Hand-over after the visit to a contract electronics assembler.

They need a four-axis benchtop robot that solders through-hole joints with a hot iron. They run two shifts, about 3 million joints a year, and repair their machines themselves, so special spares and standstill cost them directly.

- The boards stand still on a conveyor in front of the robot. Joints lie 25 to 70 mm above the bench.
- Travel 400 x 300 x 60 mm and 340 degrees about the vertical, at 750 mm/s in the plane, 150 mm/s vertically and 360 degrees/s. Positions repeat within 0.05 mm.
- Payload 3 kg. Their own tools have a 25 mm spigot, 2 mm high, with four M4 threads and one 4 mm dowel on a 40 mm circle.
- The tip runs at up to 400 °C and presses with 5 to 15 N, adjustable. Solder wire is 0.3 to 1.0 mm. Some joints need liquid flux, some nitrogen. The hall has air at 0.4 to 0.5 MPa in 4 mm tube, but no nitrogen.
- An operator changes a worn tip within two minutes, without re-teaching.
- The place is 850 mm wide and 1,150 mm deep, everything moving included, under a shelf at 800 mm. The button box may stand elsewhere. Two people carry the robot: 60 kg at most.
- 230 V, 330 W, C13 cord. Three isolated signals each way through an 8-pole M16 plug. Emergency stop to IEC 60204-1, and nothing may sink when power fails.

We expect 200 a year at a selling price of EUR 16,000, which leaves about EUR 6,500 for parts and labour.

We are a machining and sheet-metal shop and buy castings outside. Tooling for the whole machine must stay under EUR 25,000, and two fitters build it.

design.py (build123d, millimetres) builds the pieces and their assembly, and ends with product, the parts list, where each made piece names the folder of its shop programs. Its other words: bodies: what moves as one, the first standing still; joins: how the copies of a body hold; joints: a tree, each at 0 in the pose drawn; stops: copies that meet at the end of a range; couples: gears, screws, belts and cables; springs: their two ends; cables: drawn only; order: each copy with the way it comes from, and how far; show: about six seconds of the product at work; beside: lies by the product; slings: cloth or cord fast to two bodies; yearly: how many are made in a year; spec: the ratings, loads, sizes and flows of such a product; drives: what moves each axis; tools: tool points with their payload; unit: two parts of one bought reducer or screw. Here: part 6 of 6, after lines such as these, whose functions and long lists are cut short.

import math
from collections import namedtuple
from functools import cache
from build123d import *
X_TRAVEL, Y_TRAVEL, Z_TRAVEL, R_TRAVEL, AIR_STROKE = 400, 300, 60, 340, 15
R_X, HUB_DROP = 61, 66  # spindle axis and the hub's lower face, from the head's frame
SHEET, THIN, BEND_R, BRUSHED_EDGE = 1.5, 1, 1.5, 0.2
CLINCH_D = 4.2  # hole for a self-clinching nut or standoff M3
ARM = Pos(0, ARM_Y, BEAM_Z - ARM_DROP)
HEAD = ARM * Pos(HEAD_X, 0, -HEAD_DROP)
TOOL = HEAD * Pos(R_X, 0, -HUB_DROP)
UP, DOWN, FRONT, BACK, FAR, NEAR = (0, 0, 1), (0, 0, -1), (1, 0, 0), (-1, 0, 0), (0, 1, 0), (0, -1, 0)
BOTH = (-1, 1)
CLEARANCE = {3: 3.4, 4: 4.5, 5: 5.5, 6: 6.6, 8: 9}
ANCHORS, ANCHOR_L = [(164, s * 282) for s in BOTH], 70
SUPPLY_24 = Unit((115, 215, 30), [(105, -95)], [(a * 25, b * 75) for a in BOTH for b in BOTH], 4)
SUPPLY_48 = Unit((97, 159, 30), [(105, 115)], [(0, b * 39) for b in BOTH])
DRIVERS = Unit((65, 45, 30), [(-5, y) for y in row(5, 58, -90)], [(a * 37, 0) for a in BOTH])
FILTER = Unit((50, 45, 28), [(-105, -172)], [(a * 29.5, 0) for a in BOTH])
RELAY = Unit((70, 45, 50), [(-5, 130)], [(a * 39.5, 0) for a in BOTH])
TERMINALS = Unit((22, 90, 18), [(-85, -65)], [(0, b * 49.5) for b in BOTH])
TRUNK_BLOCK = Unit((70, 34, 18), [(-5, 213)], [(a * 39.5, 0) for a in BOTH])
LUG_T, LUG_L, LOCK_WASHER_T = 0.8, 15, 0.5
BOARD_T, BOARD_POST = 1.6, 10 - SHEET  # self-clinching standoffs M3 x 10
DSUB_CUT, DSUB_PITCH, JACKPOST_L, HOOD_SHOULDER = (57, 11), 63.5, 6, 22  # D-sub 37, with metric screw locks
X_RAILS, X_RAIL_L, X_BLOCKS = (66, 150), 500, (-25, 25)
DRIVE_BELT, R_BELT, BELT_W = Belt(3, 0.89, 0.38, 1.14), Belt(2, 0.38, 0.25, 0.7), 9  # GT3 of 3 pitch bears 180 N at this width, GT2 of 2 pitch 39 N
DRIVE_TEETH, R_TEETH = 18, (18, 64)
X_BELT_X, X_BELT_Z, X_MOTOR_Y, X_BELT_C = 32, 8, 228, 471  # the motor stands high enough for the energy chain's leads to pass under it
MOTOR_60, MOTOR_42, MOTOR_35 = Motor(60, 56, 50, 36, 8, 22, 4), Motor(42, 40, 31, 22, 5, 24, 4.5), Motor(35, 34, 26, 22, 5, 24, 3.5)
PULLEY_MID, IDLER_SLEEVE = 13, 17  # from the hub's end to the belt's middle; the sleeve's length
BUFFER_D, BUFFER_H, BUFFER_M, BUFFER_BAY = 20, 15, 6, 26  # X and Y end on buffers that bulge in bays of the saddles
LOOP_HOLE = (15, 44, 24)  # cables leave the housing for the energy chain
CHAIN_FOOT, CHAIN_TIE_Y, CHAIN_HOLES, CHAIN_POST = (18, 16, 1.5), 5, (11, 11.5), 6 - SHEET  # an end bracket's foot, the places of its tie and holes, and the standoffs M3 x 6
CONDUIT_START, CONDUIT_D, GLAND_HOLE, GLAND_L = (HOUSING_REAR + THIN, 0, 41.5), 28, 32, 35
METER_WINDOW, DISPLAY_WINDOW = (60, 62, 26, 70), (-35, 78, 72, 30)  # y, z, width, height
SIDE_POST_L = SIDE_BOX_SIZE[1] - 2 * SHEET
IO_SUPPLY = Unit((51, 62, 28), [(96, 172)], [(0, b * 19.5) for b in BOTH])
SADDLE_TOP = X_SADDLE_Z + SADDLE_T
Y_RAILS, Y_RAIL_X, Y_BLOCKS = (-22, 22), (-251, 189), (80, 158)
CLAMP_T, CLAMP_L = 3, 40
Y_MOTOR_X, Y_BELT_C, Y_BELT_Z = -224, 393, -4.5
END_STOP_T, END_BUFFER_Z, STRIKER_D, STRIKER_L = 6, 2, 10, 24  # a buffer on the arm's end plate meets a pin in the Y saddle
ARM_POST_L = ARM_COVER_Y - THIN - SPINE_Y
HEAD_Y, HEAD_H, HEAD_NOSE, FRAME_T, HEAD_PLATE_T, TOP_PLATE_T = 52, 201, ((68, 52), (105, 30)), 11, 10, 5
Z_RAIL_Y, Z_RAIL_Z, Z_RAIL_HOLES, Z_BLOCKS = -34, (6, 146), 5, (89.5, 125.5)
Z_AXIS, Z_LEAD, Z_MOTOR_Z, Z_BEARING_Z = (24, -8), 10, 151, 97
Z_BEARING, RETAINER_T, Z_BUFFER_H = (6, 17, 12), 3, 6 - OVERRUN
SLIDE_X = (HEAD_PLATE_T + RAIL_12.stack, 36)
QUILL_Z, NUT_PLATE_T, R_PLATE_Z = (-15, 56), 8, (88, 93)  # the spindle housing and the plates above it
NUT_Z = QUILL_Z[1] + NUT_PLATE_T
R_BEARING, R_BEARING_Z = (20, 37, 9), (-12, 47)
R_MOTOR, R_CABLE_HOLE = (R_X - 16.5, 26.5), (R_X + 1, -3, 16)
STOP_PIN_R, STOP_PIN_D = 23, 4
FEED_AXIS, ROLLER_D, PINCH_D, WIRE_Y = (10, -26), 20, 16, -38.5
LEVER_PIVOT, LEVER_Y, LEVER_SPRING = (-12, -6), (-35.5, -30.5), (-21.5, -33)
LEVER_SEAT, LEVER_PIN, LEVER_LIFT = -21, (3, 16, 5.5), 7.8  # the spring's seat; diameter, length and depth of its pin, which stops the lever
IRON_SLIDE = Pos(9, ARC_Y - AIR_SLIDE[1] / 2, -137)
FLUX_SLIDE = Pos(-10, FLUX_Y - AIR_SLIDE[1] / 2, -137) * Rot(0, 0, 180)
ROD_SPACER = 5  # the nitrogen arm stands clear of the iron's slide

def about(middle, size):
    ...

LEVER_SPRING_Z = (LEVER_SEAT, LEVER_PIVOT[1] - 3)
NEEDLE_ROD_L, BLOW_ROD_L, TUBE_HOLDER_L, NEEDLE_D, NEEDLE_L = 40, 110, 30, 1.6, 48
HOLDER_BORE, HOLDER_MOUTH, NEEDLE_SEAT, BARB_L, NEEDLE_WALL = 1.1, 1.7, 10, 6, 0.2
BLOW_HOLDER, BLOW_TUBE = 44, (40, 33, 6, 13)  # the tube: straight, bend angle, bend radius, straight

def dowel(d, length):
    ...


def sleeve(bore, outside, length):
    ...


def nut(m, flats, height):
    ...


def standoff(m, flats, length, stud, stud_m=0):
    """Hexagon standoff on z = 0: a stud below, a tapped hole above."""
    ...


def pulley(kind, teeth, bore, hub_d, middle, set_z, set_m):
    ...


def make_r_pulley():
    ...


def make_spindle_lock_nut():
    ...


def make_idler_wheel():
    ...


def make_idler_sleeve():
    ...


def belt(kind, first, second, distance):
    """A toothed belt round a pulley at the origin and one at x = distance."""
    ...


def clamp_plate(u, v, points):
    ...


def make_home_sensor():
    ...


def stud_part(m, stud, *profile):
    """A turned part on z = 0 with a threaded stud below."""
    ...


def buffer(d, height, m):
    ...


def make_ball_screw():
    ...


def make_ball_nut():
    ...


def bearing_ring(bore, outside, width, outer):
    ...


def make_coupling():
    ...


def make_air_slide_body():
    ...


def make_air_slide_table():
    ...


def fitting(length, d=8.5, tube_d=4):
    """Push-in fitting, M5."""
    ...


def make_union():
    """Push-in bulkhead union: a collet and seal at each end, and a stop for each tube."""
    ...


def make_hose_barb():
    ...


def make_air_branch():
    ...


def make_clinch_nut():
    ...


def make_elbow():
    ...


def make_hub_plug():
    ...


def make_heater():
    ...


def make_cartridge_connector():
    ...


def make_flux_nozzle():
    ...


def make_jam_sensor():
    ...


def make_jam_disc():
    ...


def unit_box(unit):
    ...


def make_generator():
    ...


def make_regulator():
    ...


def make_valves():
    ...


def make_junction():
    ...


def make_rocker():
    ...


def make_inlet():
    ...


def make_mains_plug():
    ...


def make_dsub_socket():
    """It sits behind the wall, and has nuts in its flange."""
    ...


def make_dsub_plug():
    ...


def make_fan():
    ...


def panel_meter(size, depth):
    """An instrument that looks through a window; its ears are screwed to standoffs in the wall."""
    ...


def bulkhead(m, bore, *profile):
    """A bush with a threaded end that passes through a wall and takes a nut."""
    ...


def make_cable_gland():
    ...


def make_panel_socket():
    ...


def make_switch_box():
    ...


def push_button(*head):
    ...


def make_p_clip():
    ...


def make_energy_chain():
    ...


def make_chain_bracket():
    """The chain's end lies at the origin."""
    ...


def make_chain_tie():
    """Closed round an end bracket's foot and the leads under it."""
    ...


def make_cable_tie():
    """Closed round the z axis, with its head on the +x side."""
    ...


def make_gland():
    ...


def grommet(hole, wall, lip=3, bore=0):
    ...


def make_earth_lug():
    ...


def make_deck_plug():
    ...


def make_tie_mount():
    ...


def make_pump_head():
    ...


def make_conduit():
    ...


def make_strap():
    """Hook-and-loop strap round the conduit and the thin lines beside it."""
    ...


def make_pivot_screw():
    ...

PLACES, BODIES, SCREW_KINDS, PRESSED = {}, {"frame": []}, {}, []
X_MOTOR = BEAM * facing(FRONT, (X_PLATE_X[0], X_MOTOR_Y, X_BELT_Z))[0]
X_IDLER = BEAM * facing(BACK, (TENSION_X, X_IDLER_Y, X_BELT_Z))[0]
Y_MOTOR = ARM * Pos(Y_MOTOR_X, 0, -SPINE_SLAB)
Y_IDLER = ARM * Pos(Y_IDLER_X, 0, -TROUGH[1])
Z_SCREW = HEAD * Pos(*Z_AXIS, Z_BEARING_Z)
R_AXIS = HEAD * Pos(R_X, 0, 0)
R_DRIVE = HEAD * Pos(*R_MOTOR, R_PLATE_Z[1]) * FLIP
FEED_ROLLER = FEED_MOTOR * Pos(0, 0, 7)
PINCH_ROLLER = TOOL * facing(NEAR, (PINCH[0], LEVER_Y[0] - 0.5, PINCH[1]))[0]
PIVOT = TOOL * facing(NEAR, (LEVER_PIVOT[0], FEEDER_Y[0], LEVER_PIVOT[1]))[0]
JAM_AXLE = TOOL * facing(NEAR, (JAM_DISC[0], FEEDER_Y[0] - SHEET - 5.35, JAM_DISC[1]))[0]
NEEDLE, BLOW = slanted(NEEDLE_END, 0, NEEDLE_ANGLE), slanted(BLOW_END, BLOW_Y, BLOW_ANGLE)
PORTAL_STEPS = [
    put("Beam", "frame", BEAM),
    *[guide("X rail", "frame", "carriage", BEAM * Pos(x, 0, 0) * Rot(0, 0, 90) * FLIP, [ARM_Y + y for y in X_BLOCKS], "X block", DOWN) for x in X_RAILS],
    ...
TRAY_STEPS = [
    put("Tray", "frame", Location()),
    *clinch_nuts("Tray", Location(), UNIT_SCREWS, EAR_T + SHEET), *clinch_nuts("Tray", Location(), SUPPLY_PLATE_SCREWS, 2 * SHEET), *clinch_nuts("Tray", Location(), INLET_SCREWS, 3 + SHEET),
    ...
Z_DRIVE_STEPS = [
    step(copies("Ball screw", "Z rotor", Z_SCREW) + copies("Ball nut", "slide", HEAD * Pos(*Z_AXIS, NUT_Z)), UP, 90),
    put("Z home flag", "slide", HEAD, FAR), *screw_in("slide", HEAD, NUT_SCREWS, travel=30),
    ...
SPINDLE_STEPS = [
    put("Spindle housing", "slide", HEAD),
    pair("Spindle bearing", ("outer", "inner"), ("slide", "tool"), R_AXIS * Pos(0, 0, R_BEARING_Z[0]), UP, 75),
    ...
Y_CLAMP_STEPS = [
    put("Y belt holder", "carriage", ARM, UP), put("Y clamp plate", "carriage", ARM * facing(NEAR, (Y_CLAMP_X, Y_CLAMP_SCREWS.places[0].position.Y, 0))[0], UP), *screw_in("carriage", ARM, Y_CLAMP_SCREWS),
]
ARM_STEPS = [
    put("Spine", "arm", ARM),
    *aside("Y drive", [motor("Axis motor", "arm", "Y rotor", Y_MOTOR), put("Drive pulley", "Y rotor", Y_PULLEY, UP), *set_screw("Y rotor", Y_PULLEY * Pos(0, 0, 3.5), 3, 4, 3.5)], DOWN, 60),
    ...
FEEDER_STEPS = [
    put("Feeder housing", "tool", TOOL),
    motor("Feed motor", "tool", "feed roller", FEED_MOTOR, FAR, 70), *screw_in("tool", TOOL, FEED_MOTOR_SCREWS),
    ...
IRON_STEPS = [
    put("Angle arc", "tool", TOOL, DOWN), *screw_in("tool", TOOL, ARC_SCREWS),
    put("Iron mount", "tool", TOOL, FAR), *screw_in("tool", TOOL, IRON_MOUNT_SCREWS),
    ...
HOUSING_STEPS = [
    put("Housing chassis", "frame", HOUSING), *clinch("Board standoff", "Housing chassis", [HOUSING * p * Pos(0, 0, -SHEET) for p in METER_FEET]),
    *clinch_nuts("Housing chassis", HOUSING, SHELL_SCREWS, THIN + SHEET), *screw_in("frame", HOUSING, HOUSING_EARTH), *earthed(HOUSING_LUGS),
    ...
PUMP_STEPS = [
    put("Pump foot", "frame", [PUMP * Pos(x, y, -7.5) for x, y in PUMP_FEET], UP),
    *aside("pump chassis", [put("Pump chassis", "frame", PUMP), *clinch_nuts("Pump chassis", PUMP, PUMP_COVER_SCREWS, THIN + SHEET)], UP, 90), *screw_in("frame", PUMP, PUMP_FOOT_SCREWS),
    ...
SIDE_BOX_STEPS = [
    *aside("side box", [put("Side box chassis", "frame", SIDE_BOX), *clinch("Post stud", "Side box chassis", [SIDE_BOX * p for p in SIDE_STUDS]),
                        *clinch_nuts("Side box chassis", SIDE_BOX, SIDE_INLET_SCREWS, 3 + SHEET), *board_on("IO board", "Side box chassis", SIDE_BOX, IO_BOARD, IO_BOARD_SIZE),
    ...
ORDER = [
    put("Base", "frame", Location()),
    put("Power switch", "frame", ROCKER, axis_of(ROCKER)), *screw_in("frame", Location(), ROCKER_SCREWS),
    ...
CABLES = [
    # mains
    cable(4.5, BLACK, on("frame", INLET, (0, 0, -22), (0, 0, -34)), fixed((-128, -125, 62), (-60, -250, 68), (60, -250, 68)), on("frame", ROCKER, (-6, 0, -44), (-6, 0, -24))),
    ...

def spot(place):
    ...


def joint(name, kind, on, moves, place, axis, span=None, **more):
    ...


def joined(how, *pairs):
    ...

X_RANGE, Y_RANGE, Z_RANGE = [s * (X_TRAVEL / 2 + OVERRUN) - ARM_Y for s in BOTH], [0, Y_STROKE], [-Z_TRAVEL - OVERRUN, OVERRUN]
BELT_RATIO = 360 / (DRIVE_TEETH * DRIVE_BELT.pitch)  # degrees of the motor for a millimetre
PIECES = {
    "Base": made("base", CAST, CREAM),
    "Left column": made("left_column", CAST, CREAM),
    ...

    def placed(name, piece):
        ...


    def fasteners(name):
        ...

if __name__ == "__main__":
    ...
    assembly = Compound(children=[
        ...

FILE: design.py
        *placed("R motor pulley", pulley(R_BELT, R_TEETH[0], MOTOR_42.shaft, 13, PULLEY_MID, 3.5, 3)),  # R motor pulley
        *placed("R pulley", make_r_pulley()),  # R pulley
        *placed("Idler wheel", make_idler_wheel()),  # Idler wheel
        *placed("Idler sleeve", make_idler_sleeve()),  # Idler sleeve
        *placed("X belt", belt(DRIVE_BELT, DRIVE_TEETH, DRIVE_TEETH, X_BELT_C)),  # X belt
        *placed("Y belt", belt(DRIVE_BELT, DRIVE_TEETH, DRIVE_TEETH, Y_BELT_C)),  # Y belt
        *placed("R belt", belt(R_BELT, R_TEETH[1], R_TEETH[0], math.dist(R_MOTOR, (R_X, 0)))),  # R belt
        *placed("X clamp plate", clamp_plate(about(0, 24), about(0, CLAMP_L), [(a * 8.5, b * 16, 0) for a in BOTH for b in BOTH])),  # X clamp plate
        *placed("Y clamp plate", clamp_plate(about(0, 34), (-10, 11), [(s * 12, 5.5, 0) for s in BOTH])),  # Y clamp plate
        *placed("Home sensor", make_home_sensor()),  # Home sensor
        *placed("R home sensor", sleeve(0, 5, 25)),  # R home sensor
        *placed("Sensor nut", nut(5, 8, 2.5)),  # Sensor nut
        *placed("Buffer", buffer(BUFFER_D, BUFFER_H, BUFFER_M)),  # Buffer
        *placed("End buffer", buffer(BUFFER_D, BUFFER_H, BUFFER_M)),  # End buffer
        *placed("Z low buffer", buffer(10, R_PLATE_Z[0] + Z_RANGE[0] - FRAME_T, 3)),  # Z low buffer
        *placed("Z top buffer", sleeve(10, 18, Z_BUFFER_H)),  # Z top buffer
        *placed("Ball screw", make_ball_screw()),  # Ball screw
        *placed("Ball nut", make_ball_nut()),  # Ball nut
        *placed("Screw bearing outer", bearing_ring(*Z_BEARING, outer=True)),  # Screw bearing outer
        *placed("Screw bearing inner", bearing_ring(*Z_BEARING, outer=False)),  # Screw bearing inner
        *placed("Spindle bearing outer", bearing_ring(*R_BEARING, outer=True)),  # Spindle bearing outer
        *placed("Spindle bearing inner", bearing_ring(*R_BEARING, outer=False)),  # Spindle bearing inner
        *placed("Pinch roller outer", bearing_ring(5, PINCH_D, 5, outer=True)),  # Pinch roller outer
        *placed("Pinch roller inner", bearing_ring(5, PINCH_D, 5, outer=False)),  # Pinch roller inner
        *placed("Screw lock nut", nut(6, 10, 5)),  # Screw lock nut
        *placed("Spindle lock nut", make_spindle_lock_nut()),  # Spindle lock nut
        *placed("Coupling", make_coupling()),  # Coupling
        *placed("Arm standoff", standoff(3, 5.5, ARM_POST_L, 5)),  # Arm standoff
        *placed("Motor standoff", standoff(4, 7, R_PLATE_Z[0] - NUT_Z, 16)),  # Motor standoff
        *placed("Cover standoff", nut(5, 8, SIDE_POST_L)),  # Cover standoff
        *placed("Clinch nut", make_clinch_nut()),  # Clinch nut
        *placed("Earth stud", sleeve(0, 4, 8)),  # Earth stud
        *placed("Post stud", sleeve(0, 5, 10)),  # Post stud
        *placed("Lever pin", dowel(*LEVER_PIN[:2])),  # Lever pin
        *placed("Hose barb", make_hose_barb()),  # Hose barb
        *placed("Air branch", make_air_branch()),  # Air branch
        *placed("Jackpost", standoff(3, 5, JACKPOST_L, 5)),  # Jackpost
        *placed("Rod spacer", sleeve(CLEARANCE[3], 8, ROD_SPACER)),  # Rod spacer
        *placed("Striker", dowel(STRIKER_D, STRIKER_L)),  # Striker
        *placed("Board standoff", sleeve(3, CLINCH_D, BOARD_POST + SHEET)),  # Board standoff
        *placed("Nut M4", nut(4, 7, 3.2)),  # Nut M4
        *placed("Strap", make_strap()),  # Strap
        *placed("Dowel 6x16", dowel(6, 16)),  # Dowel 6x16
        *placed("Dowel 4x12", dowel(4, 12)),  # Dowel 4x12
        *placed("Dowel 4x10", dowel(4, 10)),  # Dowel 4x10
        *placed("Stop pin", dowel(STOP_PIN_D, 12)),  # Stop pin
        *placed("Washer M5", sleeve(5.3, 10, 1)),  # Washer M5
        *placed("Nut M5", nut(5, 8, 4.7)),  # Nut M5
        *placed("Nut M6", nut(6, 10, 5.2)),  # Nut M6
        *placed("Anchor stud", stud_part(6, ANCHOR_L, (0, 0))),  # Anchor stud
        *placed("Anchor washer", sleeve(6.6, 36, 2)),  # Anchor washer
        *placed("Pivot shim", sleeve(5.1, 8, 0.5)),  # Pivot shim
        *placed("Pivot screw", make_pivot_screw()),  # Pivot screw
        *placed("Air slide body", make_air_slide_body()),  # Air slide body
        *placed("Air slide table", make_air_slide_table()),  # Air slide table
        *placed("Hub union", make_union()),  # Hub union
        *placed("Flux check valve", fitting(38, 8, 3)),  # Flux check valve
        *placed("Push-in elbow", make_elbow()),  # Push-in elbow
        *placed("Iron plug", make_hub_plug()),  # Iron plug
        *placed("Feeder plug", make_hub_plug()),  # Feeder plug
        *placed("Heater", make_heater()),  # Heater
        *placed("Cartridge connector", make_cartridge_connector()),  # Cartridge connector
        *placed("Flux nozzle", make_flux_nozzle()),  # Flux nozzle
        *placed("Jam sensor", make_jam_sensor()),  # Jam sensor
        *placed("Jam disc", make_jam_disc()),  # Jam disc
        *placed("Supply 24 V", unit_box(SUPPLY_24)),  # Supply 24 V
        *placed("Supply 48 V", unit_box(SUPPLY_48)),  # Supply 48 V
        *placed("IO supply", unit_box(IO_SUPPLY)),  # IO supply
        *placed("Trunk terminals", unit_box(TRUNK_BLOCK)),  # Trunk terminals
        *placed("Axis driver", unit_box(DRIVERS)),  # Axis driver
        *placed("Motor driver", unit_box(DRIVERS)),  # Motor driver
        *placed("Feed driver", unit_box(DRIVERS)),  # Feed driver
        *placed("Mains filter", unit_box(FILTER)),  # Mains filter
        *placed("Safety relay", unit_box(RELAY)),  # Safety relay
        *placed("Terminal strip", unit_box(TERMINALS)),  # Terminal strip
        *placed("Nitrogen generator", make_generator()),  # Nitrogen generator
        *placed("Regulator", make_regulator()),  # Regulator
        *placed("Valve manifold", make_valves()),  # Valve manifold
        *placed("Arm junction", make_junction()),  # Arm junction
        *placed("Flow meter", panel_meter(METER_WINDOW, 18)),  # Flow meter
        *placed("Temperature display", panel_meter(DISPLAY_WINDOW, 25)),  # Temperature display
        *placed("Power switch", make_rocker()),  # Power switch
        *placed("Mains inlet", make_inlet()),  # Mains inlet
        *placed("Mains plug", make_mains_plug()),  # Mains plug
        *placed("D-sub socket", make_dsub_socket()),  # D-sub socket
        *placed("D-sub plug", make_dsub_plug()),  # D-sub plug
        *placed("Fan", make_fan()),  # Fan
        *placed("Switch box", make_switch_box()),  # Switch box
        *placed("Stop button", push_button((18, 11), (18, 19), (40, 19), (40, 27), (32, 33), (0, 33))),  # Stop button
        *placed("Start button", push_button((23, 11), (23, 13), (0, 13))),  # Start button
        *placed("Pendant socket", make_panel_socket()),  # Pendant socket
        *placed("Equipment socket", make_panel_socket()),  # Equipment socket
        *placed("Pump switch", stud_part(12, 14, (15, 0), (15, 2), (11, 2), (11, 7), (0, 7))),  # Pump switch
        *placed("Cable gland", make_cable_gland()),  # Cable gland
        *placed("Gland nut M12", nut(12, 15, 5)),  # Gland nut M12
        *placed("Energy chain", make_energy_chain()),  # Energy chain
        *placed("Chain bracket", make_chain_bracket()),  # Chain bracket
        *placed("Chain standoff", sleeve(3, CLINCH_D, CHAIN_POST + SHEET)),  # Chain standoff
        *placed("Chain tie", make_chain_tie()),  # Chain tie
        *placed("P-clip", make_p_clip()),  # P-clip
        *placed("Cable tie", make_cable_tie()),  # Cable tie
        *placed("Panel nut M16", nut(16, 19, 3)),  # Panel nut M16
        *placed("Panel nut M12", nut(12, 14, 2.5)),  # Panel nut M12
        *placed("Panel nut M10", nut(10, 13, 2.5)),  # Panel nut M10
        *placed("Air bulkhead", bulkhead(10, 4, (12, 0), (12, 3), (10, 3), (10, 14))),  # Air bulkhead
        *placed("Pump signal plug", bulkhead(12, 7, (15, 0), (15, 5), (11, 5), (11, 8), (14, 8), (14, 15), (11.5, 15), (11.5, 26), (13, 26), (13, 32), (8, 35))),  # Pump signal plug
        *placed("Pump cord grip", bulkhead(12, 7, (16, 0), (16, 4), (14, 4), (13, 28), (10, 30), (12, 33), (10, 36), (12, 39), (10, 42), (9, 47))),  # Pump cord grip
        *placed("Pump head", make_pump_head()),  # Pump head
        *placed("Pump foot", sleeve(4.5, 16, 7.5)),  # Pump foot
        *placed("Conduit gland", make_gland()),  # Conduit gland
        *placed("Gland nut", nut(GLAND_HOLE, 38, 5)),  # Gland nut
        *placed("Conduit", make_conduit()),  # Conduit
        *placed("Grommet 8", grommet(8, SHEET)),  # Grommet 8
        *placed("Grommet 24", grommet(LOOP_HOLE[2], 2 * SHEET)),  # Grommet 24
        *placed("Grommet 16", grommet(R_CABLE_HOLE[2], R_PLATE_Z[1] - R_PLATE_Z[0], 0.8)),  # Grommet 16
        *placed("Strain relief", grommet(16, SHEET, bore=12)),  # Strain relief
        *placed("Earth lug", make_earth_lug()),  # Earth lug
        *placed("Lock washer M4", sleeve(4.3, 8, LOCK_WASHER_T)),  # Lock washer M4
        *placed("Tie mount", make_tie_mount()),  # Tie mount
        *placed("Deck plug", make_deck_plug()),  # Deck plug
        *fasteners("Button screw M3x10"),  # Button screw M3x10
        *fasteners("Button screw M3x12"),  # Button screw M3x12
        *fasteners("Button screw M3x20"),  # Button screw M3x20
        *fasteners("Button screw M3x4"),  # Button screw M3x4
        *fasteners("Button screw M3x5"),  # Button screw M3x5
        *fasteners("Button screw M3x6"),  # Button screw M3x6
        *fasteners("Button screw M3x8"),  # Button screw M3x8
        *fasteners("Button screw M4x10"),  # Button screw M4x10
        *fasteners("Button screw M4x12"),  # Button screw M4x12
        *fasteners("Button screw M4x16"),  # Button screw M4x16
        *fasteners("Button screw M4x6"),  # Button screw M4x6
        *fasteners("Button screw M4x8"),  # Button screw M4x8
        *fasteners("Button screw M5x10"),  # Button screw M5x10
        *fasteners("Cap screw M3x10"),  # Cap screw M3x10
        *fasteners("Cap screw M3x12"),  # Cap screw M3x12
        *fasteners("Cap screw M3x16"),  # Cap screw M3x16
        *fasteners("Cap screw M3x20"),  # Cap screw M3x20
        *fasteners("Cap screw M3x25"),  # Cap screw M3x25
        *fasteners("Cap screw M3x6"),  # Cap screw M3x6
        *fasteners("Cap screw M3x8"),  # Cap screw M3x8
        *fasteners("Cap screw M4x10"),  # Cap screw M4x10
        *fasteners("Cap screw M4x12"),  # Cap screw M4x12
        *fasteners("Cap screw M4x14"),  # Cap screw M4x14
        *fasteners("Cap screw M4x20"),  # Cap screw M4x20
        *fasteners("Cap screw M4x35"),  # Cap screw M4x35
        *fasteners("Cap screw M5x10"),  # Cap screw M5x10
        *fasteners("Cap screw M5x12"),  # Cap screw M5x12
        *fasteners("Cap screw M5x16"),  # Cap screw M5x16
        *fasteners("Cap screw M5x20"),  # Cap screw M5x20
        *fasteners("Cap screw M5x22"),  # Cap screw M5x22
        *fasteners("Cap screw M5x30"),  # Cap screw M5x30
        *fasteners("Cap screw M8x30"),  # Cap screw M8x30
        *fasteners("Set screw M3x4"),  # Set screw M3x4
        *fasteners("Set screw M3x5"),  # Set screw M3x5
        *fasteners("Set screw M3x6"),  # Set screw M3x6
        *fasteners("Set screw M3x8"),  # Set screw M3x8
        *fasteners("Set screw M4x8"),  # Set screw M4x8
        *fasteners("Set screw M6x16"),  # Set screw M6x16
        *fasteners("Thumb screw M4x18"),  # Thumb screw M4x18
    ])

product = {
    "name": "Four-axis benchtop soldering robot",
    "yearly": 200,
    "pieces": PIECES,
    "bodies": BODIES,
    "joins": [
        *joined("weld", ("Housing wrap-1", "Left housing side-1"), ("Housing wrap-1", "Right housing side-1")),
        *joined("press", ("Stop pin-1", "Spindle housing-1"), ("Stop pin-2", "Hub-1"), ("Lever pin-1", "Inlet guide-1"), *PRESSED),
        *joined("press", ("Mains plug-1", "Mains inlet-2")),  # plugged in by hand, and held by its contacts
        *joined("press", ("Conduit-1", "Conduit gland-1"), ("Conduit-1", "Conduit gland-2"), ("Air branch-1", "Air bulkhead-3")),  # pushed in by hand, and held by a locking ring
        *joined("rests", *[pair for k in (1, 2) for pair in ((f"Anchor washer-{k}", "Base-1"), (f"Nut M6-{k}", f"Anchor washer-{k}"))]),  # the studs hold the robot down only once they are screwed into a bench
        *joined("snap", ("Deck plug-1", "Base-1"), ("Deck plug-2", "Base-1")),
        *joined("tie", ("Strap-1", "Conduit-1"), ("Strap-2", "Conduit-1")),  # closed by hook and loop
        *joined("tie", *[(f"Cable tie-{k}", f"Tie mount-{k}") for k in (1, 2, 3)], *[(f"Chain tie-{k}", f"Chain bracket-{k}") for k in (1, 2)]),
        *joined("linked", *[("Energy chain-1", f"Chain bracket-{k}") for k in (1, 2)]),
        *joined("braze", ("Iron tip-1", "Iron sleeve-1"), ("Iron ferrule-1", "Iron sleeve-1"), ("Wire needle-1", "Tube holder-1"), ("Nitrogen nozzle-1", "Tube holder-2")),
        *joined("glue", ("Heater-1", "Iron tip-1")),  # potted in ceramic cement
        *joined("glue", ("Z top buffer-1", "Bearing retainer-1"), ("Tie mount-1", "Left housing side-1"), ("Tie mount-2", "Left housing side-1"), ("Tie mount-3", "Left column-1")),
    ],
    "joints": [
        joint("X", "slide", "frame", "carriage", ARM * Pos(sum(X_RAILS) / 2, 0, SADDLE_TOP), FAR, X_RANGE),
        joint("Y", "slide", "carriage", "arm", ARM * Pos(sum(Y_BLOCKS) / 2, 0, 0), FRONT, Y_RANGE),
        joint("Z", "slide", "arm", "slide", HEAD * Pos(SLIDE_X[0], Z_RAIL_Y, sum(Z_BLOCKS) / 2), UP, Z_RANGE),
        joint("R", "hinge", "slide", "tool", R_AXIS, UP, [-R_TRAVEL / 2, R_TRAVEL / 2]),
        joint("iron", "slide", "tool", "iron", TOOL * IRON_SLIDE, DOWN, [0, AIR_STROKE]),
        joint("flux", "slide", "tool", "flux", TOOL * FLUX_SLIDE, DOWN, [0, AIR_STROKE]),
        joint("feed", "hinge", "tool", "feed roller", FEED_ROLLER, FAR),
        joint("pinch lever", "hinge", "tool", "pinch lever", PIVOT, NEAR, [0, LEVER_LIFT]),
        joint("pinch roller", "hinge", "pinch lever", "pinch roller", PINCH_ROLLER, FAR),
        joint("jam disc", "hinge", "tool", "jam disc", JAM_AXLE, FAR),  # the wire turns it
        joint("X rotor", "hinge", "frame", "X rotor", X_MOTOR, FRONT),
        joint("X idler", "hinge", "frame", "X idler", X_IDLER, FRONT),
        joint("Y rotor", "hinge", "arm", "Y rotor", Y_MOTOR, UP),
        joint("Y idler", "hinge", "arm", "Y idler", Y_IDLER, UP),
        joint("Z rotor", "hinge", "arm", "Z rotor", Z_SCREW, UP),
        joint("R rotor", "hinge", "slide", "R rotor", R_DRIVE, UP),
    ],
    "stops": [{"joint": name, "at": at, "between": between} for name, at, between in (
        ("X", X_RANGE[0], ["X saddle-1", "Buffer-1"]), ("X", X_RANGE[1], ["X saddle-1", "Buffer-2"]),
        ("Y", Y_RANGE[0], ["Y saddle-1", "End buffer-2"]), ("Y", Y_RANGE[1], ["Striker-1", "End buffer-1"]),
        ("Z", Z_RANGE[1], ["Ball nut-1", "Z top buffer-1"]), ("Z", Z_RANGE[0], ["R motor plate-1", "Z low buffer-1"]),
        ("R", -R_TRAVEL / 2, ["Stop pin-1", "Stop pin-2"]), ("R", R_TRAVEL / 2, ["Stop pin-1", "Stop pin-2"]),
        *[(name, at, [f"Air slide table-{k}", f"Air slide body-{k}"]) for k, name in ((1, "iron"), (2, "flux")) for at in (0, AIR_STROKE)],
        ("pinch lever", 0, ["Pinch roller outer-1", "Feed roller-1"]), ("pinch lever", LEVER_LIFT, ["Pinch lever-1", "Lever pin-1"]))],
    "couples": [
        # X and Y: the clamp plate is no wheel; it ties the belt to the saddle
        {"follows": "X rotor", "drive": "X", "ratio": BELT_RATIO, "between": ["Drive pulley-1", "X clamp plate-1"], "belt": "X belt-1"},
        {"follows": "X idler", "drive": "X rotor", "between": ["Idler wheel-1", "Drive pulley-1"], "belt": "X belt-1"},
        {"follows": "Y rotor", "drive": "Y", "ratio": BELT_RATIO, "between": ["Drive pulley-2", "Y clamp plate-1"], "belt": "Y belt-1"},
        {"follows": "Y idler", "drive": "Y rotor", "between": ["Idler wheel-2", "Drive pulley-2"], "belt": "Y belt-1"},
        {"follows": "Z rotor", "drive": "Z", "ratio": -360 / Z_LEAD, "between": ["Ball screw-1", "Ball nut-1"], "unit": True},
        {"follows": "R rotor", "drive": "R", "ratio": R_TEETH[1] / R_TEETH[0], "between": ["R motor pulley-1", "R pulley-1"], "belt": "R belt-1"},
        {"follows": "pinch roller", "drive": "feed", "between": ["Pinch roller outer-1", "Feed roller-1"], "friction": True},  # in use the wire lies between them
    ],
    "springs": [
        {"copy": "Lever spring-1", "from": ["tool", spot(TOOL * Pos(*LEVER_SPRING, LEVER_SPRING_Z[0]))], "to": ["pinch lever", spot(TOOL * Pos(*LEVER_SPRING, LEVER_SPRING_Z[1]))]},
    ],
    "slings": [["Energy chain-1", "frame", "carriage"]],
    "drives": [
        # steppers: rated is what is left at top speed (47 W on X, of the 72 W that its driver takes), peak the holding torque less friction
        {"joint": "X", "by": ["Axis motor-1", "Axis motor shaft-1"], "rated": 63, "peak": 110, "speed": 750},
        {"joint": "Y", "by": ["Axis motor-2", "Axis motor shaft-2"], "rated": 50, "peak": 110, "speed": 750},
        {"joint": "Z", "by": ["Z motor-1", "Z motor shaft-1"], "rated": 85, "peak": 165, "speed": 150, "brake": True},
        {"joint": "R", "by": ["R motor-1", "R motor shaft-1"], "rated": 0.8, "peak": 1.0, "speed": 360},
        # the air slides: rated is the spring's lift, and the push at the regulator's usual 0.2 MPa; peak is the push with the regulator turned up to 0.5 MPa
        {"joint": "iron", "by": ["Air slide body-1", "Air slide table-1"], "rated": 6, "peak": 29, "speed": 100},
        {"joint": "flux", "by": ["Air slide body-2", "Air slide table-2"], "rated": 6, "peak": 29, "speed": 100},
        {"joint": "feed", "by": ["Feed motor-1", "Feed motor shaft-1"], "rated": 0.1, "peak": 0.18, "speed": 300},
    ],
    "tools": [{"on": "Hub-1", "at": spot(TOOL), "payload_kg": 3}],
    "beside": ["Switch box-1", "Stop button-1", "Start button-1"],
    "cables": CABLES,
    "order": ORDER,
    "show": [
        {"move": {"X": -220, "Y": 120, "R": 60}, "seconds": 1},
        {"move": {"Z": -45}, "seconds": 0.4},
        {"move": {"flux": AIR_STROKE}, "seconds": 0.3},
        {"move": {"flux": 0}, "seconds": 0.2},
        {"move": {"iron": AIR_STROKE}, "seconds": 0.3},
        {"move": {"feed": 120}, "seconds": 0.5},
        {"move": {"iron": 0, "Z": -10, "feed": 100}, "seconds": 0.3},
        {"move": {"X": 40, "Y": 280, "R": -120}, "seconds": 1},
        {"move": {"Z": -55, "iron": AIR_STROKE}, "seconds": 0.4},
        {"move": {"X": -20, "feed": 340}, "seconds": 0.9, "steady": True},
        {"move": {"iron": 0, "Z": 0}, "seconds": 0.4},
        {"move": {"X": 0, "Y": 0, "R": 0}, "seconds": 0.9},
    ],
    "spec": {"grams": 52000, "size": [None, None, 714], "volts": 230, "watts": 330, "hot": {"Iron tip-1": 400, "Heater-1": 450},
             "flows": [{"of": "nitrogen", "bar": 0.5, "in": spot(BLOW * Pos(0, 0, BLOW_HOLDER + TUBE_HOLDER_L - BARB_L - 2)), "out": spot(BLOW * Pos(0, 0, 20)), "bore": 0.8}]},
}
